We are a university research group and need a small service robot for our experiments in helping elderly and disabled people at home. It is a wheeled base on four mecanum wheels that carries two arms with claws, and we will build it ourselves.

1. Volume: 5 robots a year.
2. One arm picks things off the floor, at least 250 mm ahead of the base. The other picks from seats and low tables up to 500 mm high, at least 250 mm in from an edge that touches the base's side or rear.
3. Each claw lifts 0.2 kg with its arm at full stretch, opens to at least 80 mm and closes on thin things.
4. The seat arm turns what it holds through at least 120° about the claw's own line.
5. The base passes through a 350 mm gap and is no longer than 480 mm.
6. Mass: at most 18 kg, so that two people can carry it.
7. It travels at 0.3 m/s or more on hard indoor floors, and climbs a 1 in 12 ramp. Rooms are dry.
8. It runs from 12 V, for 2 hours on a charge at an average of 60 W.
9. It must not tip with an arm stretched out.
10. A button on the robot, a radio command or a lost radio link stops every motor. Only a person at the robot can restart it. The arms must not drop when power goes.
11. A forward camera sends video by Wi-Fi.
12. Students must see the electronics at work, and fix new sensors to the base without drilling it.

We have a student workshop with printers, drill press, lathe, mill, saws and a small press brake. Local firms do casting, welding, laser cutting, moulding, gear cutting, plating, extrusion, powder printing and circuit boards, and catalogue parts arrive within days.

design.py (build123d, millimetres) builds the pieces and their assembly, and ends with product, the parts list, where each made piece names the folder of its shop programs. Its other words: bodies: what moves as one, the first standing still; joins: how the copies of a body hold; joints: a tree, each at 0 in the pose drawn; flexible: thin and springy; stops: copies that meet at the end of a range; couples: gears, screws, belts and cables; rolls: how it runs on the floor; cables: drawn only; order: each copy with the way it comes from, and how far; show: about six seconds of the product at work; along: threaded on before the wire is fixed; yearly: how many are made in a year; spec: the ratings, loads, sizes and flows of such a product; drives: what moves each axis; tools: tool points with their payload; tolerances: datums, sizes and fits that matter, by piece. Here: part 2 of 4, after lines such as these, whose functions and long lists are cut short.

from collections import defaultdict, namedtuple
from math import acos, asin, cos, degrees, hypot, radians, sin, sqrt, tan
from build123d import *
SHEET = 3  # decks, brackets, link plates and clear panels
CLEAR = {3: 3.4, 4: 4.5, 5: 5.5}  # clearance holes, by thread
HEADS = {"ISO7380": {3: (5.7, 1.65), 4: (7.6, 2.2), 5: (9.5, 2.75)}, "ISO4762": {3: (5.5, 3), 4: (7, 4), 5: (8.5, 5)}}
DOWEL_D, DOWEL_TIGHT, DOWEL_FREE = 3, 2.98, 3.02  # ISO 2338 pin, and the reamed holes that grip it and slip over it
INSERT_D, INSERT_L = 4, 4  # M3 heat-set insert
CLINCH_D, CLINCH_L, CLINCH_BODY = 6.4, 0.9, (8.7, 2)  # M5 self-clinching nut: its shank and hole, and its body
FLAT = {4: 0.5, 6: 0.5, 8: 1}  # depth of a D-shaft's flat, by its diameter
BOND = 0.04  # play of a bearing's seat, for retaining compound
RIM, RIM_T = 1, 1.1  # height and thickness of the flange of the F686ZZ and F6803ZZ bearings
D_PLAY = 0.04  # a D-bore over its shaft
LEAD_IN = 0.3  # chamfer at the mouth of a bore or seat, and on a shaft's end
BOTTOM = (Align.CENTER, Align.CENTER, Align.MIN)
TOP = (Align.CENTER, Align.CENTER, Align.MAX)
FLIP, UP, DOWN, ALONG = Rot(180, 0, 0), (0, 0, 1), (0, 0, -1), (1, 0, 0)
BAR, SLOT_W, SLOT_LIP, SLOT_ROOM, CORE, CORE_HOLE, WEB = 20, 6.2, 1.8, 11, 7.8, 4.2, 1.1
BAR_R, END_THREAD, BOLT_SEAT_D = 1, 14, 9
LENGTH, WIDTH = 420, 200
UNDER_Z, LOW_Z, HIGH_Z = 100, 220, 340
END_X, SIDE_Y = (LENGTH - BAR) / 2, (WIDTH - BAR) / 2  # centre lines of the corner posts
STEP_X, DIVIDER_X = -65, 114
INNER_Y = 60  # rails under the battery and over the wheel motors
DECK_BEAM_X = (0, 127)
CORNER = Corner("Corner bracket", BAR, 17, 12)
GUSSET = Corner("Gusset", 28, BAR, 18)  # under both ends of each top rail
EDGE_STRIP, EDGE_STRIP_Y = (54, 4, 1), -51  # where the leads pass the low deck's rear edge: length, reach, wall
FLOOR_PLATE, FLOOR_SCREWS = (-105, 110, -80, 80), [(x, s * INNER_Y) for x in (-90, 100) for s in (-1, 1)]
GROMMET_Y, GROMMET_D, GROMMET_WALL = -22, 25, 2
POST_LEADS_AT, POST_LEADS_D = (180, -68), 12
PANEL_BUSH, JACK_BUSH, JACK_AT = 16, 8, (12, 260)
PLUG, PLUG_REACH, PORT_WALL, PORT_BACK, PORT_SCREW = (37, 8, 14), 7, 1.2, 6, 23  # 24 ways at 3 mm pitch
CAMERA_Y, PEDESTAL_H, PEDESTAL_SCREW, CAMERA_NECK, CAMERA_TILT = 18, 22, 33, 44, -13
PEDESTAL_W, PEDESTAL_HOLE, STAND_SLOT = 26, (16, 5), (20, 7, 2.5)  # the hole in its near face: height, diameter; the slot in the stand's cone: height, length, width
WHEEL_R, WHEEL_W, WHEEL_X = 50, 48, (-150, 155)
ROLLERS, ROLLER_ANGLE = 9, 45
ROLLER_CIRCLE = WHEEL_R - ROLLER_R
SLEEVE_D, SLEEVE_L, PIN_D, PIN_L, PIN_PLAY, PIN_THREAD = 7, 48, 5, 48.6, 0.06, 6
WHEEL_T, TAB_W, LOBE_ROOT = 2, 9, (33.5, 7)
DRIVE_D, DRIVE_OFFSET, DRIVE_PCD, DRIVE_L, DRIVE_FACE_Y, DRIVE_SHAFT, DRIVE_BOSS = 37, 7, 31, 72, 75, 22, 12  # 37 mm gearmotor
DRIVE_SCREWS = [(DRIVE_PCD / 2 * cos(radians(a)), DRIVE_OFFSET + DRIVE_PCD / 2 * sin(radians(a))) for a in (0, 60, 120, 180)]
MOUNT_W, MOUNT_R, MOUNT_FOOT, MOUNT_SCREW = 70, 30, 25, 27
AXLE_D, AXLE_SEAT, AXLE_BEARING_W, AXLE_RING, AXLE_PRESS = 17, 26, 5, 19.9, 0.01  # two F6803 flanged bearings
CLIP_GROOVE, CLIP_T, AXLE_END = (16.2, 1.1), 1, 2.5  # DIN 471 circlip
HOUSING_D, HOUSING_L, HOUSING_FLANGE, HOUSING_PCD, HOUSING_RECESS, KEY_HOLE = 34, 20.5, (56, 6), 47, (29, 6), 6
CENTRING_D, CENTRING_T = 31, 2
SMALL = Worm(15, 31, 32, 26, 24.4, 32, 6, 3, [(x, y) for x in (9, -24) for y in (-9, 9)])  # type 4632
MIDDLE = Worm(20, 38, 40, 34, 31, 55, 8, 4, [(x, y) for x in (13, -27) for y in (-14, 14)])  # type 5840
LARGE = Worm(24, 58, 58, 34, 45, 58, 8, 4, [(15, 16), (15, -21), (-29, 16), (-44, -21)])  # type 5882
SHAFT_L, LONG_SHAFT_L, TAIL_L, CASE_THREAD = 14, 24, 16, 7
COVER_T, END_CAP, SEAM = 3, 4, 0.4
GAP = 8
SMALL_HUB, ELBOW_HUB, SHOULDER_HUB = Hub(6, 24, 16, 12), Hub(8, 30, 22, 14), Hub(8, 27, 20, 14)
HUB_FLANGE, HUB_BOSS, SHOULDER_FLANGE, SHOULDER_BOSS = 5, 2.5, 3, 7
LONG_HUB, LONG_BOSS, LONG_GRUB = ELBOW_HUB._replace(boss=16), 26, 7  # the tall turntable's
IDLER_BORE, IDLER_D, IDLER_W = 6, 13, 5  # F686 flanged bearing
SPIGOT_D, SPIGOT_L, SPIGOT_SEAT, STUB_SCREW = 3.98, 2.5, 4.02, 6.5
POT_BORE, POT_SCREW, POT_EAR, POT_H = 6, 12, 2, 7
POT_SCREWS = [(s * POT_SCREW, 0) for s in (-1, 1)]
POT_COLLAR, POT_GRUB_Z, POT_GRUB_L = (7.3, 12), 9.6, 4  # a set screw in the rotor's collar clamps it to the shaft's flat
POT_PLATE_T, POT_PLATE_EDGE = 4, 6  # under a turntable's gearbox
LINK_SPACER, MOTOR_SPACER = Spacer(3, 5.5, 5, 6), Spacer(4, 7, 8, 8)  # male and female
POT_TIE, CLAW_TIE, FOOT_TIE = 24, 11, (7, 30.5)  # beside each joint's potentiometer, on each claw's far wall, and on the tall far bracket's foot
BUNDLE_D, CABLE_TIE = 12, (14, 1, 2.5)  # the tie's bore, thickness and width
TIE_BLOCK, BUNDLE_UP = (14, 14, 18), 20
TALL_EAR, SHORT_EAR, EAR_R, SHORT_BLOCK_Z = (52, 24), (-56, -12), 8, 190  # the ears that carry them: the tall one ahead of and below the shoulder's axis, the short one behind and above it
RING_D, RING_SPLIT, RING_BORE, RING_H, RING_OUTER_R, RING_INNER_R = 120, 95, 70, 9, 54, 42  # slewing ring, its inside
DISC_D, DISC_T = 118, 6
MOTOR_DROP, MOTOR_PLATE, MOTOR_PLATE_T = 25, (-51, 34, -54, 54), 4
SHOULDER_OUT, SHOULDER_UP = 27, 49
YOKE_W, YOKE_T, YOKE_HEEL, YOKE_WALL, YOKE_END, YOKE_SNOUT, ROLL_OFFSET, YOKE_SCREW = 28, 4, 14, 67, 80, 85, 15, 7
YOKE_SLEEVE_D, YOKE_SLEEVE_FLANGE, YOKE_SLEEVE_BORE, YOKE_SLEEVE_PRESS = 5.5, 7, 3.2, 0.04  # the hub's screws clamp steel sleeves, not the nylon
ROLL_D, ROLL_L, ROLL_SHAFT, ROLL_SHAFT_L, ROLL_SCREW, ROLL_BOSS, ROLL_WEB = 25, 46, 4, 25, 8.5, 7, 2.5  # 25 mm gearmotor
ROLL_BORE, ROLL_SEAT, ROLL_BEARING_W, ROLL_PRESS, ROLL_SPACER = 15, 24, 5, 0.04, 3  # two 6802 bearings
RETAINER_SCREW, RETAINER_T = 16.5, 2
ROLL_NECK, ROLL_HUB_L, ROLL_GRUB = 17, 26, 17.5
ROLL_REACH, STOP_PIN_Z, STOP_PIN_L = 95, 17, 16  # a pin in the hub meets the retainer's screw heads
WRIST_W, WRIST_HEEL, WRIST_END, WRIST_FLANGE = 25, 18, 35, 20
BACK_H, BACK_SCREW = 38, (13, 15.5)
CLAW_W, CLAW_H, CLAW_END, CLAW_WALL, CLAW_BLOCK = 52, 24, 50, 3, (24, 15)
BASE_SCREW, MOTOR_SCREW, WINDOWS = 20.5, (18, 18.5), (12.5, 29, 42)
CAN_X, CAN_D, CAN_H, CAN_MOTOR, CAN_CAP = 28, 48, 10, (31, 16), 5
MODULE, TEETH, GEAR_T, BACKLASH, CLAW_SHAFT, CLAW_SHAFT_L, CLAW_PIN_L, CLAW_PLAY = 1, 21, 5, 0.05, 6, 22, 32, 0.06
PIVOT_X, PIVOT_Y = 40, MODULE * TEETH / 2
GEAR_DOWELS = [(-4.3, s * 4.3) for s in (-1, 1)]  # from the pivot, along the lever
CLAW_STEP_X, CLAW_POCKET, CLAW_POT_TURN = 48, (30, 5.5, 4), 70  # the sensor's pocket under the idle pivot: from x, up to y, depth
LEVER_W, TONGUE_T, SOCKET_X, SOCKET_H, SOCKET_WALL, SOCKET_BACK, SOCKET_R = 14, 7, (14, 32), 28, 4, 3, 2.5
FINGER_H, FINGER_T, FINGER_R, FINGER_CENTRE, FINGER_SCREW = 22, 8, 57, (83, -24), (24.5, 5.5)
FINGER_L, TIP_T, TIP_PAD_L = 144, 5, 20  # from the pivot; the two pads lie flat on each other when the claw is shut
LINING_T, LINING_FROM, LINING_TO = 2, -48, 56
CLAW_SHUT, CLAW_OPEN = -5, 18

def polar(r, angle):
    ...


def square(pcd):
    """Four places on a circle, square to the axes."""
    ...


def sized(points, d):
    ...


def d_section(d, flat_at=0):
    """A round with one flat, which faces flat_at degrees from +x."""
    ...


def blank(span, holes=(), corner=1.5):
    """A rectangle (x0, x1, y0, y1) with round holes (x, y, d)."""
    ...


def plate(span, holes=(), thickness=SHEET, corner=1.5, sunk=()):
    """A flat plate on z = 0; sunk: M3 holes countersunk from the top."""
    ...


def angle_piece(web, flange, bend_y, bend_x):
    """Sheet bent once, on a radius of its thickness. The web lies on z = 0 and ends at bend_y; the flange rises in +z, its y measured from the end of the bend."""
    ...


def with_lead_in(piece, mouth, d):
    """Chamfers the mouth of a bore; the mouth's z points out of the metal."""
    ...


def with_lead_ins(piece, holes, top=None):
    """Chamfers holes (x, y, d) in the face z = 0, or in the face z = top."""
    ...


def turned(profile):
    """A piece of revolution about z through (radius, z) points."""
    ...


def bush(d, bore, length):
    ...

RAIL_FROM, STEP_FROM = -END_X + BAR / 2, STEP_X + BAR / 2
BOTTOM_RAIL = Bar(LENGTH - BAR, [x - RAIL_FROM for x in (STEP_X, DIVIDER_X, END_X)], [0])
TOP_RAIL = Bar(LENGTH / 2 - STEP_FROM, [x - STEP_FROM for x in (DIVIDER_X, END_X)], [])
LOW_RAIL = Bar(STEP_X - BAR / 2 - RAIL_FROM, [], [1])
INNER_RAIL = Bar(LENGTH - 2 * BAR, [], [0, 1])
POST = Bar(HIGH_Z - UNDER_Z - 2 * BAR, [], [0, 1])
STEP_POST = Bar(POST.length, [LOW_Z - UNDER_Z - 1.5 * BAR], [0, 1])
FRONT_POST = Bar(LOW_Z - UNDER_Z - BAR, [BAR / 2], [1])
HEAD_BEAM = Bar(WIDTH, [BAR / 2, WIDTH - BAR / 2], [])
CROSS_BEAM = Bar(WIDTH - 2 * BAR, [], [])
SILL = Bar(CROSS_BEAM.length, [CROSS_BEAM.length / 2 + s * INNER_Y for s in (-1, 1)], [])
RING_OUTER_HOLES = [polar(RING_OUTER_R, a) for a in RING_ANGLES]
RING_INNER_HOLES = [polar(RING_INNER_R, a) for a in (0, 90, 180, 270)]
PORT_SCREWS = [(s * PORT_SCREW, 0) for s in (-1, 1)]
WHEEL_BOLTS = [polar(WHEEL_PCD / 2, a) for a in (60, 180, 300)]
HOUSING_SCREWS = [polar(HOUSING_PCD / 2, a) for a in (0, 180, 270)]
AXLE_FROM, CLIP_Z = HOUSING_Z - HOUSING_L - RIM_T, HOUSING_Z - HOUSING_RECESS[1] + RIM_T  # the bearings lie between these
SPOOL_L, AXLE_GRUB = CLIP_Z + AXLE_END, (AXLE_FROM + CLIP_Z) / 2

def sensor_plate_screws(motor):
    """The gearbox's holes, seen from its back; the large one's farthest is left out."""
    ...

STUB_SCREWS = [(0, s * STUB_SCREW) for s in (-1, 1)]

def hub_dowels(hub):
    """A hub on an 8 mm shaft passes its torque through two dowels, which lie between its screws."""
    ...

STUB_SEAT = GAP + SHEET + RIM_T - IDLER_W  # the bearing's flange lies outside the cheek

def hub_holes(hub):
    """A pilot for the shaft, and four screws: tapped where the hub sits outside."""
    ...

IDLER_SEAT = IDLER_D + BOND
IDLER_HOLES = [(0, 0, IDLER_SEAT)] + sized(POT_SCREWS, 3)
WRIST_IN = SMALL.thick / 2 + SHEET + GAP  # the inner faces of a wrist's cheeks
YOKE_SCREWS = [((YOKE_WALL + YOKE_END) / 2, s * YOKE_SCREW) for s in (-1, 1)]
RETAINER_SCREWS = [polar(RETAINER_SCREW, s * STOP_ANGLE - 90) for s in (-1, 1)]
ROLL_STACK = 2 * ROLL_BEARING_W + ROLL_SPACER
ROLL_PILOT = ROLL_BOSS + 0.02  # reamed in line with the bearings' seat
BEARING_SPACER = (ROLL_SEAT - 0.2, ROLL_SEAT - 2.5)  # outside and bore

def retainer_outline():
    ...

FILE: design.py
def make_yoke():
    """The tall wrist's near cheek and end wall; the origin is on the pitch axis."""
    side = blank((-YOKE_HEEL, YOKE_END, -YOKE_W / 2, YOKE_W / 2), hub_holes(SMALL_HUB)[:1] + sized(square(SMALL_HUB.pcd), YOKE_SLEEVE_D))
    roll, through = Plane((YOKE_SNOUT, ROLL_OFFSET, 0), (0, 0, 1), (1, 0, 0)), YOKE_SNOUT - YOKE_WALL
    snout = roll * retainer_outline()
    with BuildPart() as part:
        extrude(Pos(0, 0, WRIST_IN) * side, YOKE_T)
        with BuildSketch(Plane.YZ.offset(YOKE_WALL)) as wall:
            top = ROLL_OFFSET + ROLL_SEAT / 2 + 4
            Polygon((-YOKE_W / 2, -WRIST_IN), (YOKE_W / 2, -WRIST_IN), (top, -12), (top, 12), (YOKE_W / 2, WRIST_IN), (YOKE_W / 2, WRIST_IN + YOKE_T), (-YOKE_W / 2, WRIST_IN + YOKE_T), align=None)
            fillet(wall.vertices().group_by(Axis.X)[-1], 8)
        extrude(amount=YOKE_END - YOKE_WALL)
        extrude(snout, YOKE_SNOUT - YOKE_END, dir=(-1, 0, 0))
        with Locations([(x, y, WRIST_IN + YOKE_T) for x, y in square(SMALL_HUB.pcd)]):
            Hole(YOKE_SLEEVE_FLANGE / 2 + 0.2, YOKE_T - SHEET)
        with Locations(roll):
            Hole((ROLL_SEAT - ROLL_PRESS) / 2, ROLL_STACK)
            CounterBoreHole(ROLL_PILOT / 2, ROLL_SEAT / 2 - 1.5, through - ROLL_WEB, through)
            with GridLocations(2 * ROLL_SCREW, 0, 2, 1):
                CounterBoreHole(CLEAR[3] / 2, 3.1, through - ROLL_WEB, through)
            with Locations(RETAINER_SCREWS):
                Hole(INSERT_D / 2, INSERT_L + 2)
        with Locations([(x, y, -WRIST_IN) for x, y in YOKE_SCREWS]):
            Hole(INSERT_D / 2, INSERT_L + 3)
    return with_lead_in(with_lead_in(part.part, roll.location, ROLL_SEAT), roll.offset(-through).location * FLIP, ROLL_PILOT)


def make_yoke_sleeve():
    """Pressed through the yoke, it stands on the hub at z = 0 and carries its screw's head."""
    r, bore, flange = (YOKE_SLEEVE_D + YOKE_SLEEVE_PRESS) / 2, YOKE_SLEEVE_BORE / 2, YOKE_SLEEVE_FLANGE / 2
    return turned([(bore, 0), (r - LEAD_IN, 0), (r, LEAD_IN), (r, SHEET), (flange, SHEET), (flange, YOKE_T), (bore, YOKE_T)])


def make_yoke_cheek():
    return with_lead_in(plate((-WRIST_HEEL, YOKE_END, -YOKE_W / 2, YOKE_W / 2), IDLER_HOLES + sized(YOKE_SCREWS, CLEAR[3])), FLIP, IDLER_SEAT)


def make_retainer():
    """It holds the roll bearings' outer rings in the yoke."""
    outline = retainer_outline()
    with BuildPart() as part:
        extrude(outline, RETAINER_T)
        Hole(ROLL_SEAT / 2 - 1.5)
        with Locations(RETAINER_SCREWS):
            Hole(CLEAR[3] / 2)
    return part.part


def make_bearing_spacer():
    return bush(*BEARING_SPACER, ROLL_SPACER)


def make_roll_hub():
    """z = 0 is the inner end of its journal."""
    flange_z, journal = ROLL_HUB_L - HUB_FLANGE, (ROLL_BORE - BOND) / 2
    stem = [(0, 0), (journal - LEAD_IN, 0), (journal, LEAD_IN), (journal, ROLL_STACK), (ROLL_NECK / 2, ROLL_STACK), (ROLL_NECK / 2, flange_z)]
    body = turned(stem + [(SMALL_HUB.d / 2, flange_z), (SMALL_HUB.d / 2, ROLL_HUB_L), (0, ROLL_HUB_L)])
    with BuildPart() as part:
        add(body)
        Hole(ROLL_SHAFT / 2 + 0.01)
        with Locations([(x, y, ROLL_HUB_L) for x, y in square(SMALL_HUB.pcd)]):
            Hole(1.5, PIN_THREAD)
        with Locations(Plane.YZ * Pos(0, ROLL_GRUB)):
            Cylinder(1.5, ROLL_NECK / 2, align=BOTTOM, mode=Mode.SUBTRACT)
        with Locations(Plane.YZ * Pos(0, STOP_PIN_Z)):
            Cylinder(DOWEL_TIGHT / 2, ROLL_NECK / 2, align=TOP, mode=Mode.SUBTRACT)
    return with_lead_in(part.part, FLIP, ROLL_SHAFT)


WRIST_BEND_Y = WRIST_END - 2 * SHEET


def wrist_faces(driven):
    """Web and flange of a short wrist's cheek; the web's y runs along the claw."""
    with BuildSketch() as web:
        with Locations((0, -WRIST_HEEL)):
            Rectangle(WRIST_W, WRIST_HEEL + WRIST_BEND_Y, align=(Align.CENTER, Align.MIN))
        fillet(web.vertices().group_by(Axis.Y)[0], 1.5)
        for x, y, d in hub_holes(SMALL_HUB) if driven else IDLER_HOLES:
            with Locations((y, x)):
                Circle(d / 2, mode=Mode.SUBTRACT)
    root = WRIST_IN - SHEET
    with BuildSketch() as flange:
        end = WRIST_FLANGE - 2 * SHEET
        Polygon((-WRIST_W / 2, 0), (WRIST_W / 2, 0), (BACK_H / 2 + 1, 4), (BACK_H / 2 + 1, end), (-BACK_H / 2 - 1, end), (-BACK_H / 2 - 1, 4), align=None)
        with Locations([(s * BACK_SCREW[1], root - BACK_SCREW[0]) for s in (-1, 1)]):
            Circle(1.5, mode=Mode.SUBTRACT)
    return web.sketch, flange.sketch


def make_wrist_cheek():
    return angle_piece(*wrist_faces(True), WRIST_BEND_Y, (-WRIST_W / 2, WRIST_W / 2))


def make_wrist_far_cheek():
    return with_lead_in(angle_piece(*wrist_faces(False), WRIST_BEND_Y, (-WRIST_W / 2, WRIST_W / 2)), FLIP, IDLER_SEAT)


# ---------------------------------------------------------------- claws
BACK_SCREWS = [(i * BACK_SCREW[0], j * BACK_SCREW[1]) for i in (-1, 1) for j in (-1, 1)]
BASE_SCREWS = [(s * BASE_SCREW, 0) for s in (-1, 1)]
MOTOR_SCREWS = [(MOTOR_SCREW[0], s * MOTOR_SCREW[1]) for s in (-1, 1)]
PIVOTS = [(PIVOT_X, s * PIVOT_Y) for s in (1, -1)]
LID_Z, CLAW_STEP_Z, CLAW_BORE = CLAW_H / 2 - SHEET, -TONGUE_T / 2 - 0.2, CLAW_SHAFT + CLAW_PLAY
CLAW_POT = Pos(*PIVOTS[1], CLAW_POCKET[2] - CLAW_H / 2) * Rot(0, 0, CLAW_POT_TURN) * FLIP
GEAR_HOLES = [(y, -x) for x, y in GEAR_DOWELS]  # a gear lies a quarter turn round on its lever


def make_claw_back():
    """It takes either the roll hub or the short wrist's cheeks."""
    return plate((-CLAW_W / 2, CLAW_W / 2, -BACK_H / 2 - 1, BACK_H / 2 + 1), sized(BACK_SCREWS + square(SMALL_HUB.pcd), CLEAR[3]), corner=3, sunk=BASE_SCREWS)


def make_claw_base():
    floor = -CLAW_H / 2
    with BuildPart() as part:
        with Locations((SHEET, 0, floor)):
            Box(CLAW_END - SHEET, CLAW_W, LID_Z - floor, align=(Align.MIN, Align.CENTER, Align.MIN))
        with BuildSketch(Plane.XY.offset(floor + CLAW_WALL)):
            with Locations((CLAW_BLOCK[0], 0)):
                Rectangle(CLAW_END, CLAW_W - 2 * CLAW_WALL, align=(Align.MIN, Align.CENTER))
            Rectangle(2 * CLAW_END, 2 * CLAW_BLOCK[1])
        extrude(amount=CLAW_H, mode=Mode.SUBTRACT)
        with Locations((CLAW_BLOCK[0], 0, floor)):
            Box(CLAW_STEP_X - CLAW_BLOCK[0], CLAW_W, CLAW_STEP_Z - floor, align=(Align.MIN, Align.CENTER, Align.MIN))  # the levers lie on it
        with Locations((*CLAW_POCKET[:2], floor)):
            Box(CLAW_END, CLAW_W, CLAW_POCKET[2], align=(Align.MIN, Align.MAX, Align.MIN), mode=Mode.SUBTRACT)
        with Locations(PIVOTS):
            Hole(CLAW_BORE / 2)
        with Locations([CLAW_POT * Pos(p) for p in POT_SCREWS]):
            Hole(INSERT_D / 2, INSERT_L + 2)
        with Locations(MOTOR_SCREWS):
            Hole(CLEAR[3] / 2)
        with Locations([Plane.YZ.offset(SHEET) * Pos(p) for p in BASE_SCREWS]):
            Hole(INSERT_D / 2, INSERT_L + 2)
        with Locations([Plane.XZ * Pos(x, -2) for x in WINDOWS]):
            for side in (-1, 1):
                with Locations((0, 0, side * CLAW_W / 2)):
                    Hole(2.5, CLAW_WALL)
    return with_lead_ins(part.part, sized(PIVOTS, CLAW_BORE), CLAW_STEP_Z)


def make_claw_lid():
    bores = sized(PIVOTS, CLAW_BORE)
    return with_lead_ins(plate((SHEET + 2, CLAW_END, -CLAW_W / 2, CLAW_W / 2), sized(MOTOR_SCREWS, CLEAR[3]) + bores), bores)


def make_claw_gear():
    pitch_r = MODULE * TEETH / 2
    base_r, tip_r, root_r = pitch_r * cos(radians(20)), pitch_r + MODULE, pitch_r - 1.25 * MODULE

    def half_angle(r):
        involute = lambda a: tan(a) - a
        return 90 / TEETH + (involute(radians(20)) - involute(acos(base_r / r)) - BACKLASH / 2 / pitch_r) / radians(1)

    radii = [base_r + (tip_r - base_r) * k / 4 for k in range(5)]
    with BuildPart() as part:
        with BuildSketch():
            with BuildLine():
                for k in range(TEETH):
                    at, foot = k * 360 / TEETH, half_angle(base_r)
                    Line(polar(root_r, at - foot), polar(base_r, at - foot))
                    Spline([polar(r, at - half_angle(r)) for r in radii])
                    Line(polar(tip_r, at - half_angle(tip_r)), polar(tip_r, at + half_angle(tip_r)))
                    Spline([polar(r, at + half_angle(r)) for r in radii[::-1]])
                    Polyline(polar(base_r, at + foot), polar(root_r, at + foot), polar(root_r, at + 360 / TEETH - foot))
            make_face()
        extrude(amount=GEAR_T)
        Hole((CLAW_SHAFT + D_PLAY) / 2)
        with Locations(GEAR_HOLES):
            Hole(DOWEL_TIGHT / 2)
    return with_lead_ins(part.part, [(0, 0, CLAW_SHAFT + D_PLAY)] + sized(GEAR_HOLES, DOWEL_TIGHT), GEAR_T)


def make_claw_pin():
    with BuildPart() as part:
        Cylinder(CLAW_SHAFT / 2, CLAW_PIN_L, align=BOTTOM)
        chamfer(part.edges().filter_by(GeomType.CIRCLE), LEAD_IN)
        with Locations((CLAW_SHAFT - FLAT[CLAW_SHAFT], 0, 0)):
            Box(CLAW_SHAFT, CLAW_SHAFT, CLAW_PIN_L, align=BOTTOM, mode=Mode.SUBTRACT)
    return part.part


def lever_outline():
    """The lever seen from its side: a tongue and the socket's block."""
    with BuildSketch() as side:
        with Locations((-LEVER_W / 2, 0)):
            Rectangle(LEVER_W / 2 + SOCKET_X[1], TONGUE_T, align=(Align.MIN, Align.CENTER))
        with Locations((SOCKET_X[0], 0)):
            Rectangle(SOCKET_X[1] - SOCKET_X[0], SOCKET_H, align=(Align.MIN, Align.CENTER))
        fillet([v for v in side.vertices() if abs(v.X - SOCKET_X[0]) < 0.01 and abs(v.Y) < TONGUE_T], SOCKET_R)
    return side.sketch


def make_finger_lever():
    """+y is the outside of the claw."""
    side, bore = lever_outline(), d_section(CLAW_SHAFT + D_PLAY)
    with BuildPart() as part:
        extrude(Plane.XZ * side, LEVER_W / 2, both=True)
        with BuildSketch(Plane.XZ.offset(SOCKET_WALL - LEVER_W / 2)):
            with Locations((SOCKET_X[0] + SOCKET_BACK, 0)):
                RectangleRounded(SOCKET_X[1], FINGER_H + 0.3, SOCKET_R, align=(Align.MIN, Align.CENTER))
        extrude(amount=LEVER_W, mode=Mode.SUBTRACT)
        extrude(bore, TONGUE_T, both=True, mode=Mode.SUBTRACT)
        with Locations([Plane.XZ * Pos(FINGER_SCREW[0], s * FINGER_SCREW[1]) for s in (-1, 1)]):
            Hole(CLEAR[3] / 2)
        with Locations(GEAR_DOWELS):
            Hole(DOWEL_TIGHT / 2)
        with Locations(Plane.YZ):
            Cylinder(2, SOCKET_X[1], align=BOTTOM, mode=Mode.SUBTRACT)  # a set screw on the shaft's flat, reached through the socket
    return part.part


def on_finger(r, angle):
    """A point on the finger's arc, by its angle from the crown toward the tip."""
    return FINGER_CENTRE[0] + r * sin(radians(angle)), FINGER_CENTRE[1] + r * cos(radians(angle))


SHUT = Rot(0, 0, -CLAW_SHUT) * Pos(0, -PIVOT_Y)  # the shut claw's middle plane is y = 0 here


def on_tip(x, y):
    """A point of the finger, by its distances from the pivots and from the shut claw's middle plane."""
    return tuple((SHUT * Pos(x, y)).position)[:2]


def make_finger():
    inner_r, heel = FINGER_R - FINGER_T, SOCKET_X[0] + SOCKET_BACK + SOCKET_R
    outside, inside = LEVER_W / 2 - SOCKET_WALL, -LEVER_W / 2
    meet = lambda r, y: (FINGER_CENTRE[0] - sqrt(r**2 - (y - FINGER_CENTRE[1]) ** 2), y)
    centre = (SHUT.inverse() * Pos(FINGER_CENTRE)).position
    flat_from = on_tip(centre.X + sqrt(inner_r**2 - (LINING_T - centre.Y) ** 2), LINING_T)
    tip = on_tip(FINGER_L, LINING_T + TIP_T)
    reach = Vector(tip) - Vector(FINGER_CENTRE)
    tangent = on_finger(FINGER_R, degrees(asin(reach.X / reach.length) - acos(FINGER_R / reach.length)))
    with BuildPart() as part:
        with BuildSketch() as plan:
            with BuildLine():
                Polyline(meet(FINGER_R, outside), (heel, outside), (heel, inside), meet(inner_r, inside))
                ThreePointArc(meet(inner_r, inside), on_finger(inner_r, 0), flat_from)
                Polyline(flat_from, on_tip(FINGER_L, LINING_T), tip, tangent)
                ThreePointArc(tangent, on_finger(FINGER_R, 0), meet(FINGER_R, outside))
            make_face()
            fillet(plan.vertices().sort_by_distance((*tip, 0))[0], 4)
        extrude(amount=FINGER_H / 2, both=True)
        with Locations([Plane.XZ.offset(-outside) * Pos(FINGER_SCREW[0], s * FINGER_SCREW[1]) for s in (-1, 1)]):
            Hole(INSERT_D / 2, INSERT_L + 2)
    return part.part


def make_tip_pad():
    return plate((-TIP_PAD_L, 0, -FINGER_H / 2, FINGER_H / 2), thickness=LINING_T, corner=0.5)


LINING_W = FINGER_H - 2


def make_lining():
    """A rubber strip round the finger's inside; the origin is the arc's centre."""
    with BuildPart() as part:
        with BuildSketch(Plane.XZ):
            with Locations((FINGER_R - FINGER_T - LINING_T / 2, 0)):
                Rectangle(LINING_T, LINING_W)
        revolve(axis=Axis.Z, revolution_arc=LINING_TO - LINING_FROM)
    return part.part


# ---------------------------------------------------------------- bought parts
KEYS = {3: 2, 4: 2.5, 5: 3}


def make_screw(standard, d, length):
    shank = [(0, -length), (0.38 * d, -length), (d / 2, 0.12 * d - length)]
    top, key = 0, KEYS[d]
    if standard == "ISO4026":
        head, key = [(d / 2, 0)], d / 2
    elif standard == "ISO10642":
        head = [(d / 2, -0.62 * d), (1.12 * d, 0)]
    else:
        wide, top = HEADS[standard][d]
        crown = [(wide / 2, 0.15 * top), (0.45 * wide, 0.4 * top), (0.33 * wide, 0.8 * top), (0.22 * wide, top)]
        head = [(d / 2, 0), (wide / 2, 0)] + (crown if standard == "ISO7380" else [(wide / 2, 0.9 * top), (0.45 * wide, top)])
    body = turned(shank + head + [(0, top)])
    with BuildPart() as part:
        add(body)
        with BuildSketch(Plane.XY.offset(top)):
            RegularPolygon(key / 2, 6, major_radius=False)
        extrude(amount=-0.35 * d, mode=Mode.SUBTRACT)
    return part.part


def hexagon(flats, bore, length):
    with BuildPart() as part:
        with BuildSketch():
            RegularPolygon(flats / 2, 6, major_radius=False)
            Circle(bore / 2, mode=Mode.SUBTRACT)
        extrude(amount=length)
    return part.part


def hex_spacer(spacer, length):
    """Its stud points down from z = 0."""
    body = hexagon(spacer.flats, spacer.d, length)
    with BuildPart() as part:
        add(body)
        with Locations((0, 0, -spacer.stud)):
            Cylinder(spacer.d / 2, spacer.stud + length - spacer.thread, align=BOTTOM)
    return part.part


def dowel(length):
    r = DOWEL_D / 2
    return turned([(0, 0), (r - LEAD_IN, 0), (r, LEAD_IN), (r, length - LEAD_IN), (r - LEAD_IN, length), (0, length)])


def make_circlip():
    with BuildPart() as part:
        with BuildSketch():
            with Locations((-0.5, 0)):
                Circle(CLIP_GROOVE[0] / 2 + 1.8)
            with Locations((CLIP_GROOVE[0] / 2 + 1, 0)):
                RectangleRounded(5, 9, 1.5)
            Circle(CLIP_GROOVE[0] / 2, mode=Mode.SUBTRACT)
            Rectangle(AXLE_D, 1.5, align=(Align.MIN, Align.CENTER), mode=Mode.SUBTRACT)
            with Locations([(CLIP_GROOVE[0] / 2 + 1.6, s * 2.6) for s in (-1, 1)]):
                Circle(0.85, mode=Mode.SUBTRACT)
        extrude(amount=CLIP_T)
    return part.part


def make_insert():
    return turned([(1.5, 0), (1.5, -INSERT_L), (INSERT_D / 2, -INSERT_L), (INSERT_D / 2, 0)])


def make_clinch_nut():
    d, high = CLINCH_BODY
    return turned([(2.5, high), (2.5, -CLINCH_L), (CLINCH_D / 2, -CLINCH_L), (CLINCH_D / 2, 0), (d / 2, 0), (d / 2, high)])


def make_slot_nut():
    """z = 0 is the profile's face; the slot runs along x. A sprung ball on the slot's floor keeps it where it is put."""
    side = [(2.9, -0.6), (2.9, -SLOT_LIP), (4.9, -SLOT_LIP), (4.9, -3.4), (3.6, -4.8)]
    with BuildPart() as part:
        with BuildSketch(Plane.YZ):
            Polygon(*[(-y, z) for y, z in side], *side[::-1], align=None)
        extrude(amount=6, both=True)
        Hole(2.5)
        with Locations((4.3, 0, 1.5 - (BAR - CORE) / 2)):
            Sphere(1.5)
    return part.part


def corner_bracket(size):
    """Its legs lie along +x and +z."""
    with BuildPart() as part:
        with BuildSketch(Plane.XZ):
            Polygon((0, 0), (size.leg, 0), (size.leg, SHEET), (SHEET, size.leg), (0, size.leg), align=None)
        extrude(amount=size.width / 2, both=True)
        with Locations((SHEET, 0, SHEET)):
            Box(size.leg, size.width - 4, size.leg, align=(Align.MIN, Align.CENTER, Align.MIN), mode=Mode.SUBTRACT)
        with Locations(Pos(size.hole, 0), Plane.YZ * Pos(0, size.hole)):
            Hole(CLEAR[5] / 2, SHEET)
    return part.part


def case_holes(motor):
    """A gearbox's tapped holes, as (x, y, side)."""
    return [(x, y, side) for x, y in motor.holes for side in (1, -1)]


def worm_case(motor, tail=False):
    """The output shaft stands on z, the motor points to -x."""
    with BuildPart() as part:
        with Locations(((motor.nose - motor.back) / 2, 0)):
            Box(motor.nose + motor.back, motor.width, motor.thick)
        fillet(part.edges().filter_by(Axis.Z), 3)
        with BuildSketch(Plane.XY.offset(motor.thick / 2 - COVER_T)):
            with Locations(((motor.nose - motor.back) / 2, 0)):
                Rectangle(motor.nose + motor.back, motor.width)
                RectangleRounded(motor.nose + motor.back - 2 * SEAM, motor.width - 2 * SEAM, 3 - SEAM, mode=Mode.SUBTRACT)
        extrude(amount=SEAM, mode=Mode.SUBTRACT)  # the cover's seam
        with Locations(Plane.YZ.offset(-motor.back)):
            Cylinder(motor.can_d / 2, motor.can_l - 2 - END_CAP - SEAM, align=TOP)
            Cylinder(motor.can_d / 2 - SEAM, motor.can_l - 2 - END_CAP, align=TOP)
            with Locations((0, 0, 2 + END_CAP - motor.can_l)):
                Cylinder(motor.can_d / 2, END_CAP, align=TOP)
            fillet(part.edges().sort_by(Axis.X)[0], 1.5)
            Cylinder(motor.can_d / 6, motor.can_l, align=TOP)
        with Locations((0, 0, motor.thick / 2)):
            Hole(motor.shaft / 2 + 0.02, motor.thick if tail else motor.thick / 2)
        with Locations([(x, y, side * motor.thick / 2) for x, y, side in case_holes(motor)]):
            Hole(motor.screw / 2, CASE_THREAD)
    return part.part


def d_shaft(d, journal, flat, tail=0):
    """An output shaft: round over journal (z0, z1), with a flat up to z = flat; tail: a second end below."""
    section = d_section(d)
    with BuildPart() as part:
        with Locations((0, 0, journal[0])):
            Cylinder(d / 2, journal[1] - journal[0], align=BOTTOM)
        extrude(Pos(0, 0, journal[1]) * section, flat - journal[1])
        chamfer(part.faces().sort_by(Axis.Z)[-1].edges(), LEAD_IN)
        if tail:
            extrude(Pos(0, 0, journal[0]) * section, -tail)
            chamfer(part.faces().sort_by(Axis.Z)[0].edges(), LEAD_IN)
    return part.part


def worm_shaft(motor, length, tail=0):
    half = motor.thick / 2
    return d_shaft(motor.shaft, (-half if tail else 0.1, half + 1), half + length, tail)


def make_wheel_motor():
    """The shaft stands on z, the gearbox's face is z = 0."""
    with BuildPart() as part:
        with Locations((0, DRIVE_OFFSET)):
            Cylinder(DRIVE_D / 2, 26, align=TOP)
            Cylinder(16.5, DRIVE_L - 12, align=TOP)
            Cylinder(14, DRIVE_L, align=TOP)  # encoder
        Cylinder(DRIVE_BOSS / 2, SHEET + CENTRING_T, align=BOTTOM)
        Hole(3.02, 12)
        with Locations(DRIVE_SCREWS):
            Hole(1.5, CASE_THREAD)
    return part.part


def make_roll_motor():
    with BuildPart() as part:
        Cylinder(ROLL_D / 2, 19, align=TOP)
        Cylinder(SMALL.can_d / 2, ROLL_L - 8, align=TOP)
        Cylinder(10, ROLL_L, align=TOP)  # encoder
        Cylinder(ROLL_BOSS / 2, ROLL_WEB, align=BOTTOM)
        Hole(ROLL_SHAFT / 2 + 0.02, 10)
        with GridLocations(2 * ROLL_SCREW, 0, 2, 1):
            Hole(1.5, CASE_THREAD)
    return part.part


def make_claw_motor():
    """In the claw's coordinates."""
    with BuildPart() as part:
        with Locations((CAN_X, 0, CLAW_H / 2)):
            Cylinder(CAN_D / 2, CAN_H, align=BOTTOM)
            fillet(part.edges().sort_by(Axis.Z)[-1], 2)
            Cylinder(CAN_MOTOR[0] / 2, CAN_H + CAN_MOTOR[1], align=BOTTOM)
        with Locations((*PIVOTS[0], CLAW_H / 2)):
            Hole(CLAW_SHAFT / 2 + 0.02, 8)
        with Locations([(x, y, CLAW_H / 2) for x, y in MOTOR_SCREWS]):
            Hole(1.5, CASE_THREAD)
    return part.part


def make_claw_motor_cap():
    r = CAN_MOTOR[0] / 2
    return turned([(0, 0), (r, 0), (r, CAN_CAP - 1), (r - 1, CAN_CAP), (r - 3, CAN_CAP), (r - 3, CAN_CAP - 1), (4, CAN_CAP - 1), (4, CAN_CAP + 1), (0, CAN_CAP + 1)])


def potentiometer(shaft):
    with BuildPart() as part:
        with BuildSketch():
            SlotCenterToCenter(2 * POT_SCREW, 7)
        extrude(amount=POT_EAR)
        Cylinder(9, POT_H, align=BOTTOM)
        Hole(shaft / 2 + 0.4)
        Hole(IDLER_D / 2 + 1.2, RIM_T)  # it traps the bearing's flange
        Hole(5.5, 1.4)
        with Locations((0, 0, 1.95)):
            Cylinder(shaft / 2 + 1.05, POT_H, align=BOTTOM, mode=Mode.SUBTRACT)
        with Locations(POT_SCREWS):
            Hole(1.6)
    return part.part


def collar_radius(shaft):
    return shaft / 2 - FLAT[shaft] + POT_GRUB_L


def pot_rotor(shaft):
    bore = d_section(shaft + D_PLAY)
    with BuildPart() as part:
        for r, (z0, z1) in ((shaft / 2 + 1, (2, POT_COLLAR[0])), (collar_radius(shaft), POT_COLLAR)):
            with Locations((0, 0, z0)):
                Cylinder(r, z1 - z0, align=BOTTOM)
        extrude(bore, POT_COLLAR[1], mode=Mode.SUBTRACT)
        with Locations(Plane.YZ * Pos(0, POT_GRUB_Z)):
            Cylinder(1.5, collar_radius(shaft), align=BOTTOM, mode=Mode.SUBTRACT)
    return part.part


def flanged_ring(d, bore, width):
    """A flanged bearing's outer ring, with the flange on top."""
    r = d / 2
    return turned([(bore / 2, 0), (r, 0), (r, width - RIM_T), (r + RIM, width - RIM_T), (r + RIM, width), (bore / 2, width)])

def slewing_ring(d, bore, holes):
    with BuildPart() as part:
        Cylinder(d / 2, RING_H - 1, align=BOTTOM)
        chamfer(part.edges().filter_by(GeomType.CIRCLE), 0.5)
        Hole(bore / 2)
        with Locations(holes):
            Hole(2)
    return part.part


def rounded_box(size, r):
    with BuildPart() as part:
        Box(*size, align=BOTTOM)
        fillet(part.edges(), r)
    return part.part


def make_camera():
    """The head, on its ball at the origin; it looks toward -x."""
    with BuildPart() as part:
        with Locations((0, 0, 2)):
            Box(36, 50, 39, align=BOTTOM)
        fillet(part.edges(), 6)
        Cylinder(5, 3, align=BOTTOM)
        Sphere(5)
        with Locations(Plane.YZ.offset(-18) * Pos(0, 22)):
            Cylinder(11, 3)
            Cylinder(6, 4, mode=Mode.SUBTRACT)
        with Locations((10, -25, 22)):
            Box(1.5, 2, 9, mode=Mode.SUBTRACT)  # microphone
    return part.part


def make_camera_stand():
    body = turned([(0, 0), (15, 0), (19, 4), (19, 15), (7, CAMERA_NECK - 5), (7, CAMERA_NECK - 2), (0, CAMERA_NECK - 2)])
    with BuildPart() as part:
        add(body)
        Hole(2.5, 9)
        with Locations((0, 0, CAMERA_NECK)):
            Sphere(5, mode=Mode.SUBTRACT)
        with BuildSketch(Plane.XZ.offset(13)):
            with Locations((0, STAND_SLOT[0])):
                SlotOverall(*STAND_SLOT[1:])
        extrude(amount=6, mode=Mode.SUBTRACT)
    return part.part


def make_tie_mount():
    """The leads pass along x."""
    with BuildPart() as part:
        with BuildSketch():
            RectangleRounded(15, 15, 1.5)
        extrude(amount=1)
        Box(9, 11, 6, align=BOTTOM)
        with Locations((0, 0, 1)):
            Box(9, 8, 4, align=BOTTOM, mode=Mode.SUBTRACT)
    return part.part


TIE_UP = BUNDLE_UP - (CABLE_TIE[0] - BUNDLE_D) / 2  # the tie's middle: it takes in the bundle and the block's saddle


def make_tie_block():
    """The bundle lies along x in its saddle, and the tie passes under the saddle and over the screw's head."""
    bore, thick, wide = CABLE_TIE
    with BuildPart() as part:
        Box(*TIE_BLOCK, align=BOTTOM)
        with Locations((0, 0, TIE_BLOCK[2])):
            CounterBoreHole(CLEAR[5] / 2, BOLT_SEAT_D / 2 + 0.75, TIE_BLOCK[2] - SHEET)
        with Locations(Plane.YZ * Pos(0, BUNDLE_UP)):
            Cylinder(BUNDLE_D / 2, TIE_BLOCK[0], mode=Mode.SUBTRACT)
        with BuildSketch(Plane.YZ):
            with Locations((0, TIE_UP)):
                Circle(bore / 2 + thick + 0.3)
                Circle(bore / 2, mode=Mode.SUBTRACT)
        extrude(amount=wide / 2 + 0.3, both=True, mode=Mode.SUBTRACT)
    return part.part


def make_cable_tie():
    bore, thick, wide = CABLE_TIE
    band = bush(bore + 2 * thick, bore, wide)
    with BuildPart() as part:
        add(band)
        with Locations((bore / 2 + 2, 0, wide / 2)):
            Box(4, 4.5, 4.5)
    return part.part


def make_edge_strip():
    """A channel over the sheet's edge, which lies along y at x = 0."""
    length, reach, wall = EDGE_STRIP
    with BuildPart() as part:
        with Locations((wall, 0, -wall)):
            Box(reach + wall, length, SHEET + 2 * wall, align=(Align.MAX, Align.CENTER, Align.MIN))
        fillet(part.edges().filter_by(Axis.Y).group_by(Axis.X)[-1], 1.5)
        Box(reach, length, SHEET, align=(Align.MAX, Align.CENTER, Align.MIN), mode=Mode.SUBTRACT)
    return part.part


PORT_FLANGE, KEY_CORNER, LATCH = 2, 2, (6, 1, 0.5)  # the latch's width, thickness and barb
PORT_TOP = PORT_FLANGE + PLUG_REACH


def plug_section(play=0):
    """One cut corner keys it."""
    with BuildSketch() as section:
        Rectangle(PLUG[0] + play, PLUG[1] + play)
        chamfer(section.vertices().sort_by_distance((PLUG[0], PLUG[1], 0))[0], KEY_CORNER)
    return section.sketch


def make_arm_socket():
    """z = 0 is the bracket's face."""
    room = Pos(0, 0, PORT_FLANGE) * plug_section(0.2)
    with BuildPart() as part:
        with BuildSketch():
            RectangleRounded(PLUG[0], PLUG[1], 0.5)
        extrude(amount=-PORT_BACK)
        with BuildSketch():
            SlotCenterToCenter(2 * PORT_SCREW, PLUG[1])
        extrude(amount=PORT_FLANGE)
        Box(PLUG[0] + 2 * PORT_WALL, PLUG[1] + 2 * PORT_WALL, PORT_TOP, align=BOTTOM)
        extrude(room, PLUG_REACH, mode=Mode.SUBTRACT)
        with Locations((0, -PLUG[1] / 2 - PORT_WALL, PORT_TOP - 3)):
            Box(LATCH[0], 2 * LATCH[2], 2, align=BOTTOM)  # the latch's catch
        with Locations(PORT_SCREWS):
            Hole(CLEAR[3] / 2)
    return part.part


def make_arm_plug():
    """In its socket's coordinates."""
    section, (wide, thick, barb) = Pos(0, 0, PORT_FLANGE) * plug_section(), LATCH
    wall, back = -PLUG[1] / 2 - PORT_WALL, PORT_FLANGE + PLUG[2]
    arm, hook = wall - barb, PORT_TOP - 3
    with BuildPart() as part:
        extrude(section, PLUG[2])
        with BuildSketch(Plane.YZ):
            Polygon((0, back), (arm - thick, back), (arm - thick, hook - 2), (arm, hook - 2), (wall, hook - 0.5), (wall, hook), (arm, hook), (arm, back - 1.5), (0, back - 1.5), align=None)
        extrude(amount=wide / 2, both=True)
    return part.part


def panel_unit(above, body_d, body_l):
    """A switch or holder with an M16 bush; z = 0 is the panel's face."""
    return turned([(0, -body_l), (body_d / 2, -body_l), (body_d / 2, -10), (PANEL_BUSH / 2, -10), (PANEL_BUSH / 2, 0), *above, (0, above[-1][1])])


def make_main_switch():
    return panel_unit([(10.5, 0), (10.5, 3), (9, 3), (9, 5), (10.5, 5), (10.5, 13), (9, 15)], 14, 30)


def make_stop_button():
    return panel_unit([(10, 0), (10, 6), (7, 6), (7, 11), (15, 11), (15, 16), (10, 20)], 14, 30)


def make_start_button():
    return panel_unit([(9, 0), (9, 5), (7.5, 5), (7.5, 3), (7, 3), (7, 4.5)], 14, 30)


def make_fuse_holder():
    return panel_unit([(10, 0), (10, 3), (7.5, 3), (7.5, 11)], 13, 34)


def make_jack():
    return turned([(0, -13), (3.25, -13), (3.25, -8), (4, -8), (4, 0), (5, 0), (5, 2), (2.9, 2), (2.9, -7), (0, -7)])


def make_push_grommet():
    """Pushed in from above, until its cone springs out under the sheet."""
    r, bore = POST_LEADS_D / 2, POST_LEADS_D / 2 - GROMMET_WALL
    return turned([(bore, -2.5), (r - 0.7, -2.5), (r + 0.7, 0), (r, 0), (r, SHEET), (r + 1.5, SHEET), (r + 1.5, SHEET + 1.5), (bore, SHEET + 1.5)])


def make_grommet():
    r, lip, bore = GROMMET_D / 2, GROMMET_D / 2 + 2.5, GROMMET_D / 2 - GROMMET_WALL
    return turned([(bore, -1.5), (lip, -1.5), (lip, 0), (r, 0), (r, SHEET), (lip, SHEET), (lip, SHEET + 1.5), (bore, SHEET + 1.5)])


# ---------------------------------------------------------------- where each copy goes, and in what order
places, bodies, slot_nuts = defaultdict(list), defaultdict(list, frame=[]), defaultdict(list)
joins, joints, stops, couples, drives, tools, groups, order, bars, wheels = [], [], [], [], [], [], [], [], [], []
frames, mounts, blocks = {}, {}, {}  # named places for the cables, and the bodies that their tie mounts and blocks are on


def facing(origin, z, x=None):
    return Plane(origin=origin, x_dir=x, z_dir=z).location


def point(at, *xyz):
    return [round(v, 3) for v in (at * Pos(*xyz)).position]


def way_of(at, way):
    return [round(v, 5) for v in ((at * Pos(way)).position - at.position).normalized()]


def copy(name, at, body):
    places[name].append(at)
    bodies[body].append(f"{name}-{len(places[name])}")
    return bodies[body][-1]


def put(steps, body, name, *ats, way=UP, travel=40):
    """Copies of a piece come in along their own direction `way`; those that come alike share a step."""
    names, start = [], len(steps)
    for at in ats:
        names.append(copy(name, at, body))
        if len(steps) > start and steps[-1]["from"] == way_of(at, way):
            steps[-1]["put"].append(names[-1])
        else:
            steps.append({"put": names[-1:], "from": way_of(at, way), "travel": travel})
    return names


def put_unit(steps, *parts, way=UP, travel=40):
    """The parts (name, place, body) of one bought unit."""
    names = [copy(*part) for part in parts]
    steps.append({"put": names, "from": way_of(parts[0][1], way), "travel": travel})
    return names


def put_group(steps, name, built, at=Location(), way=UP, travel=60, then=()):
    """then: further straight moves on its way out."""
    groups.append({"group": name, "steps": built})
    step = {"from": way_of(at, way), "travel": travel}
    if then:
        step = {"path": [point(Location((0, 0, 0), at.orientation), move) for move in (Vector(way) * travel, *then)]}
    steps.append({"put": ["@" + name], **step})


def screws(steps, body, name, at, points, z=0):
    return put(steps, body, name, *[at * Pos(x, y, z) for x, y in points], travel=int(name.rpartition("x")[2]) + 2)


def set_screw(steps, body, name, at, z, shaft, travel=None):
    """It bears on the flat, which faces +x, and is set with thread-locking compound."""
    length = int(name.rpartition("x")[2])
    put(steps, body, name, at * Plane.YZ.location * Pos(0, z, shaft / 2 - FLAT[shaft] + length), travel=travel or length + 2)


def hinge(name, on, moves, at, axis=UP, reach=None):
    joints.append({"name": name, "type": "hinge", "on": on, "moves": moves, "at": point(at, 0, 0, 0), "axis": way_of(at, axis), **({"range": list(reach)} if reach else {})})


def drive(joint, by, rated, peak, speed):
    drives.append({"joint": joint, "by": by[:2], "rated": rated, "peak": peak, "speed": speed})


def add_dowels(steps, body, length, ats, hosts, way=UP):
    """Pressed into their hosts."""
    for pin in put(steps, body, f"Dowel {DOWEL_D}x{length}", *ats, way=way, travel=length + 2):
        joins.extend([pin, host, "press"] for host in hosts)


def to_frame(steps, *faces):
    """An M5 screw through 3 mm into a slot nut, at each place on a profile's face."""
    for face in faces:
        for name, size, at in bars:
            p = (at.inverse() * face).position
            if 0 < p.Z < size.length and abs(hypot(p.X, p.Y) - BAR / 2) < 0.01:
                slot_nuts[name].append((p.Z, facing(face.position, way_of(face, UP), way_of(at, UP))))
    put(steps, "frame", "Button M5x8", *[face * Pos(0, 0, SHEET) for face in faces], travel=BAR + 6)


def add_bar(name, size, at, way, *brackets):
    """Each bar goes in with its slot nuts loaded, and with its brackets (size, corner, along the bar, away from it) screwed on. Gives the places of their other screws."""
    built, fitted, others = [], [], []
    label = put(built, "frame", name, at)[0]
    bars.append((label, size, at))
    put_group(fitted if brackets else order, label + " with nuts", built, way=way, travel=30)
    for kind, corner, along, away in brackets:
        bracket = facing(corner, away, along)
        put(fitted, "frame", kind.name, bracket, travel=10)
        to_frame(fitted, bracket * Pos(kind.hole, 0))
        others.append(bracket * Plane.YZ.location * Pos(0, kind.hole))
    if brackets:
        put_group(order, label + " with brackets", fitted, way=way, travel=30)
    return others


def add_tie_block(name, body, at):
    """Its screw goes into a slot nut of the frame, or into the clinch nut in a shoulder bracket's ear."""
    blocks[name] = (body, *put(order, body, "Tie block", at, travel=10))
    if body == "frame":
        to_frame(order, at)
    else:
        put(order, body, "Button M5x8", at * Pos(0, 0, SHEET), travel=BAR + 6)
    frames[name + " block"] = at


def bolt_up(*names):
    for label, size, at in bars:
        if label.rpartition("-")[0] in names:
            put(order, "frame", "Cap M5x25", *[at * Plane.YZ.location * Pos(0, z, CORE / 2) for z in size.bolts], travel=3 * BAR)


def build_frame():
    """Each bracket's second screw is driven before the bar that would stand in the driver's way goes in."""
    low, mid, high, half = UNDER_Z + BAR / 2, LOW_Z - BAR / 2, HIGH_Z - BAR / 2, CROSS_BEAM.length / 2
    across, to_sills, to_heads = (0, 1, 0), [], []
    add_bar("Sill", SILL, facing((-END_X, -half, low), across, (-1, 0, 0)), UP)
    for s in (-1, 1):
        add_bar("Inner rail", INNER_RAIL, facing((RAIL_FROM, s * INNER_Y, low), ALONG, UP), UP)
    add_bar("Sill", SILL, facing((END_X, -half, low), across, ALONG), UP)
    bolt_up("Sill")
    for s in (-1, 1):
        y, side, inward, foot = s * SIDE_Y, (0, s, 0), (0, -s, 0), UNDER_Z + BAR
        to_sills += add_bar("Front post", FRONT_POST, facing((-END_X, y, UNDER_Z), UP, (-1, 0, 0)), side, (CORNER, (-END_X, s * half, foot), UP, inward))
        add_bar("Bottom rail", BOTTOM_RAIL, facing((RAIL_FROM, y, low), ALONG, DOWN), side)
        to_heads += add_bar("Step post", STEP_POST, facing((STEP_X, y, foot), UP, ALONG), UP, (GUSSET, (STEP_FROM, y, HIGH_Z - BAR), DOWN, ALONG))
        add_bar("Post", POST, facing((DIVIDER_X, y, foot), UP, ALONG), UP)
        gusset = (GUSSET, (END_X - BAR / 2, y, HIGH_Z - BAR), DOWN, (-1, 0, 0))
        to_sill, to_head = add_bar("Post", POST, facing((END_X, y, foot), UP, ALONG), UP, (CORNER, (END_X, s * half, foot), UP, inward), gusset)
        to_sills.append(to_sill)
        to_heads.append(to_head)
        to_heads += add_bar("Low rail", LOW_RAIL, facing((RAIL_FROM, y, mid), ALONG, UP), side, (CORNER, (RAIL_FROM, s * half, mid), ALONG, inward))
    bolt_up("Front post", "Bottom rail", "Step post")
    to_frame(order, *to_sills)
    for x, z in ((-END_X, mid), (STEP_X, high)):
        add_bar("Head beam", HEAD_BEAM, facing((x, -WIDTH / 2, z), across, UP), UP)
    for s in (-1, 1):
        to_heads += add_bar("Top rail", TOP_RAIL, facing((STEP_FROM, s * SIDE_Y, high), ALONG, UP), UP, (CORNER, (STEP_FROM, s * half, high), ALONG, (0, -s, 0)))
    bolt_up("Head beam", "Top rail")
    to_frame(order, *to_heads)
    add_tie_block("short frame", "frame", facing((STEP_X, half, SHORT_BLOCK_Z), (0, -1, 0), DOWN))
    for x, away in zip((*DECK_BEAM_X, END_X), (ALONG, (-1, 0, 0), DOWN)):
        brackets = [(CORNER, Vector(x, s * half, high) + Vector(away) * BAR / 2, (0, -s, 0), away) for s in (-1, 1)]
        to_frame(order, *add_bar("Cross beam", CROSS_BEAM, facing((x, -half, high), across, UP), UP, *brackets))
        if x == DECK_BEAM_X[1]:
            add_tie_block("tall frame", "frame", facing((x + BAR / 2, GROMMET_Y, high), ALONG, UP))
    put(order, "frame", "Floor plate", Pos(0, 0, UNDER_Z - SHEET), way=DOWN)
    to_frame(order, *[facing((x, y, UNDER_Z), DOWN) for x, y in FLOOR_SCREWS])


def load_slot_nuts():
    for label, size, at in bars:
        built = next(g["steps"] for g in groups if g["group"] == label + " with nuts")
        for z, nut in sorted(slot_nuts[label], key=lambda pair: pair[0]):
            put(built, "frame", "Slot nut", nut, way=ALONG, travel=round(size.length - z + 10))


def build_wheel(name, x, side):
    hand = -side if x > 0 else side
    motor = facing((x, side * DRIVE_FACE_Y, WHEEL_R), (0, side, 0), (-side, 0, 0))
    outer = facing((x, side * (WIDTH / 2 + WHEEL_W), WHEEL_R), (0, -side, 0), UP)
    inner = outer * Pos(0, 0, WHEEL_W) * FLIP
    wheel, carried, unit, tyres = [], [], [], []
    spool = put(wheel, name, "Spool", outer)
    for at in (outer, inner):
        put(wheel, name, "Right wheel plate" if hand > 0 else "Left wheel plate", at, way=DOWN)
        screws(wheel, name, "Cap M4x8", at * FLIP, WHEEL_BOLTS)
    for k in range(ROLLERS):
        at = outer * Rot(0, 0, k * 360 / ROLLERS) * Pos(ROLLER_CIRCLE, 0, WHEEL_W / 2) * Rot(hand * ROLLER_ANGLE, 0, 0)
        body, built = f"{name} roller {k + 1}", []
        sleeve = put(built, body, "Roller sleeve", at * Pos(0, 0, -SLEEVE_L / 2))
        tyres += put(built, body, "Roller", at, travel=50)
        joins.append([tyres[-1], *sleeve, "overmould"])
        put(built, name, "Roller pin", at * Pos(0, 0, -PIN_L / 2), travel=50)
        put_group(wheel, body, built, at, ALONG, 25)
        for end in (at, at * FLIP):
            screws(wheel, name, "Button M3x6", end, [(0, 0)], PIN_L / 2 + WHEEL_T)
        hinge(body, name, body, at)
    foot = motor * Pos(0, 0, SHEET)
    housing = put(carried, "frame", "Bearing housing", foot)
    for seat in (foot * Pos(0, 0, HOUSING_RECESS[1] + AXLE_BEARING_W - RIM_T) * FLIP, foot * Pos(0, 0, HOUSING_L - AXLE_BEARING_W + RIM_T)):
        rings = put_unit(carried, ("Wheel bearing", seat, "frame"), ("Wheel bearing inner", seat, name), travel=15)
        joins.extend([[rings[0], *housing, "press"], [rings[1], *spool, "glue"]])
    put_group(carried, name, wheel, motor, travel=25)
    joins.append([*put(carried, name, "Circlip", outer * Pos(0, 0, CLIP_Z), travel=10), *spool, "snap"])
    put(unit, "frame", "Motor mount", foot * Rot(0, 180, 0))
    by = put_unit(unit, ("Wheel motor", motor, "frame"), ("Wheel motor shaft", facing(motor.position, (0, side, 0), UP), name), way=DOWN)
    screws(unit, "frame", "Countersunk M3x8", foot, DRIVE_SCREWS)
    put(unit, "frame", "Centring ring", foot * Pos(0, 0, CENTRING_T) * FLIP, way=DOWN, travel=25)
    put_group(unit, name + " in its housing", carried, motor, travel=30)
    screws(unit, "frame", "Button M4x10", motor * Rot(0, 180, 0), HOUSING_SCREWS)
    set_screw(unit, name, "Set screw M5x6", outer, AXLE_GRUB, SMALL.shaft, travel=16)
    put_group(order, name + " unit", unit, way=DOWN)
    to_frame(order, *[facing((x + s * MOUNT_SCREW, side * INNER_Y, UNDER_Z), DOWN) for s in (-1, 1)])
    hinge(name, "frame", name, Pos(motor.position), (0, 1, 0))
    drive(name, by, 1, 2.5, 390)
    wheels.append([name, *tyres])
    frames[name] = motor


def add_pot(steps, name, at, body, rotor_at, rotor_body, shaft=POT_BORE):
    title = "Angle sensor" if shaft == POT_BORE else "Turntable sensor"
    put_unit(steps, (title, at, body), (title + " rotor", rotor_at, rotor_body), travel=POT_COLLAR[1] + 3)
    screws(steps, body, "Button M3x5", at, POT_SCREWS, POT_EAR)
    set_screw(steps, rotor_body, f"Set screw M3x{POT_GRUB_L}", rotor_at, POT_GRUB_Z, shaft)
    frames[name + " sensor"] = at


HUBS = {  # name, the height of its face, its set screw and that screw's height
    SMALL_HUB: ("Small hub", HUB_BOSS + HUB_FLANGE, "Set screw M3x8", HUB_BOSS + HUB_FLANGE / 2),
    ELBOW_HUB: ("Elbow hub", HUB_BOSS + HUB_FLANGE, "Set screw M3x10", HUB_BOSS + HUB_FLANGE / 2),
    LONG_HUB: ("Long hub", LONG_BOSS + HUB_FLANGE, "Set screw M3x6", LONG_GRUB),
}


def add_hub(steps, body, hub, face):
    """face: where it meets the plate that it turns."""
    name, height, grub, grub_z = HUBS[hub]
    at, built = face * Pos(0, 0, -height), []
    if hub_dowels(hub):
        host = put(built, body, name, at)
        add_dowels(built, body, HUB_FLANGE + SHEET, [face * Pos(*p, -HUB_FLANGE) for p in hub_dowels(hub)], host)
        put_group(steps, body + " hub", built, at, travel=20)
    else:
        put(steps, body, name, at, travel=20)
    set_screw(steps, body, grub, at, grub_z, hub.bore)


RATINGS = {SMALL.can_d: (2.5, 3.5, 45), MIDDLE.can_d: (5, 7, 35), LARGE.can_d: (9, 14, 30)}  # rated and peak N m, degrees a second


def add_table_drive(steps, arm, motor, hub, base, table, drop, thickness):
    """A gearmotor under the plate that `steps` already holds, its face `drop` below the ring; the sensor goes on its shaft's tail and the hub on its head."""
    body, title = arm + " turntable", arm.capitalize()
    down, back = Pos(0, 0, -drop - motor.thick / 2), Pos(0, 0, -drop - motor.thick) * FLIP
    under = back * Pos(0, 0, POT_PLATE_T)
    by = put_unit(steps, (title + " turntable motor", base * down, "frame"), (title + " turntable shaft", table * down, body), way=DOWN)
    screws(steps, "frame", "Button M4x8" if thickness == SHEET else "Button M4x10", base, motor.holes, thickness - drop)
    put(steps, "frame", title + " sensor plate", base * back, travel=20)
    screws(steps, "frame", "Button M4x10", base * under, sensor_plate_screws(motor))
    add_pot(steps, body, base * under, "frame", table * under, body, motor.shaft)
    add_hub(steps, body, hub, table * Pos(0, 0, RING_H))
    drive(body, by, *RATINGS[motor.can_d])
    frames[body + " motor"] = base * down


def build_turntable(arm, deck_name, deck_screws, x, z, way, yaw, reach, motor):
    """way: +1 if the shoulder stands behind the turntable's axis, -1 if ahead. Gives the shoulder's place: x up, z toward the viewer."""
    body, built, hung = arm + " turntable", [], motor is LARGE
    base = Pos(x, 0, z + SHEET) * Rot(0, 0, 90 - 90 * way)
    table = base * Rot(0, 0, yaw)
    top = table * Pos(0, 0, RING_H + DISC_T)
    put(built, "frame", deck_name, Pos(0, 0, z))
    if not hung:
        add_table_drive(built, arm, motor, ELBOW_HUB, base, table, SHEET, SHEET)
    put_unit(built, ("Slewing ring", base, "frame"), ("Slewing ring inner", table * Pos(0, 0, 1), body))
    put(built, body, "Disc", table * Pos(0, 0, RING_H))
    screws(built, body, "Button M4x12", top, RING_INNER_HOLES)
    if hung:
        put(built, "frame", "Motor spacer", *[base * FLIP * Pos(*p, SHEET) for p in RING_OUTER_HOLES], travel=MOTOR_SPACER.stud + 2)
    else:
        screws(built, body, "Button M3x10", top, square(ELBOW_HUB.pcd))
        screws(built, "frame", "Button M4x10", base * FLIP, RING_OUTER_HOLES, SHEET)  # last, once the disc has centred the ring on the shaft
    put_group(order, deck_name, built)
    to_frame(order, *[Pos(x, y, z) for x, y in deck_screws])
    if hung:
        unit, drop = [], SHEET + MOTOR_DROP + MOTOR_PLATE_T
        put(unit, "frame", "Motor plate", base * Pos(0, 0, -drop))
        add_table_drive(unit, arm, motor, LONG_HUB, base, table, drop, MOTOR_PLATE_T)
        put_group(order, body + " drive", unit, way=DOWN, travel=40, then=[(-18, 0, 0), (0, WIDTH, 0)])
        screws(order, body, "Button M3x10", top, square(LONG_HUB.pcd))
        screws(order, "frame", "Button M4x10", base * FLIP, RING_OUTER_HOLES, drop)  # last, once the disc has centred the shaft
    hinge(body, "frame", body, table, reach=(-reach - yaw, reach - yaw))
    frames[body] = top
    return top * facing((SHOULDER_OUT, 0, SHOULDER_UP), (0, -way, 0), UP)


Side = namedtuple("Side", "name at screws nut", defaults=[None])


def add_side(steps, body, side):
    """A plate beside a gearmotor; its clinch nut, if it has one, is pressed in first."""
    built = [] if side.nut else steps
    host = put(built, body, side.name, side.at)
    if side.nut:
        joins.append([*put(built, body, "Clinch nut", side.nut, travel=5), *host, "press"])
        put_group(steps, side.name + " with nut", built, side.at, travel=40)


def drive_pack(name, body, child_body, at, child, motor, near, far, kind, middle):
    """A gearmotor at `at` between two sides, with the far one's stub, whose flat faces middle's x."""
    built, side, stub, half = [], [], [], motor.thick / 2
    screw, seat = "Button M3x8" if motor.screw == 3 else "Button M4x8", middle * FLIP * Pos(0, 0, half + SHEET)
    drive(name, put_unit(built, (kind + " motor", at, body), (kind + " shaft", child, child_body)), *RATINGS[motor.can_d])
    add_side(built, body, near)
    put(built, body, screw, *near.screws, travel=10)
    add_dowels(stub, body, 6, [seat * Pos(STUB_SCREW, 0, -SPIGOT_L)], put(stub, body, "Stub", seat), DOWN)
    add_side(side, body, far)
    put_group(side, name + " stub", stub, seat, travel=10)
    screws(side, body, "Countersunk M3x8", middle, STUB_SCREWS, -half)
    put_group(built, far.name, side, at, DOWN, 20)
    put(built, body, screw, *far.screws, travel=10)
    frames[name + " motor"] = at
    return built


def idler_cheek(parent_body, body, parent, child, half, piece, piece_at):
    """A far cheek with its bearing, for the stub that was fitted last."""
    built, seat = [], FLIP * Pos(0, 0, half + SHEET + STUB_SEAT)
    host = put(built, body, piece, piece_at)
    rings = put_unit(built, ("Idler bearing", child * seat, body), ("Idler bearing inner", parent * seat, parent_body), travel=10)
    joins.extend([[rings[0], *host, "glue"], [rings[1], f"Stub-{len(places['Stub'])}", "glue"]])  # medium-strength retaining compound
    return built


def add_tie_mount(steps, name, body, at, host):
    """The leads run toward its -x, on their way to the base."""
    joins.append([*put(steps, body, "Tie mount", at, travel=10), host, "glue"])
    frames[name + " tie"], mounts[name] = at, body


def add_joint_pot(name, parent_body, body, parent, child, half, far_cheek):
    face = FLIP * Pos(0, 0, half + 2 * SHEET + GAP)
    add_pot(order, name, child * face, body, parent * face, parent_body)
    add_tie_mount(order, name + " sensor", body, child * face * Pos(POT_TIE, 0) * Rot(0, 0, -90), far_cheek + "-1")


def add_idler(name, parent_body, parent, child, piece, piece_at):
    """A wrist's far cheek goes onto the stub, and the sensor over it."""
    put_group(order, piece, idler_cheek(parent_body, name, parent, child, SMALL.thick / 2, piece, piece_at), child, DOWN, 25)
    add_joint_pot(name, parent_body, name, parent, child, SMALL.thick / 2, piece)
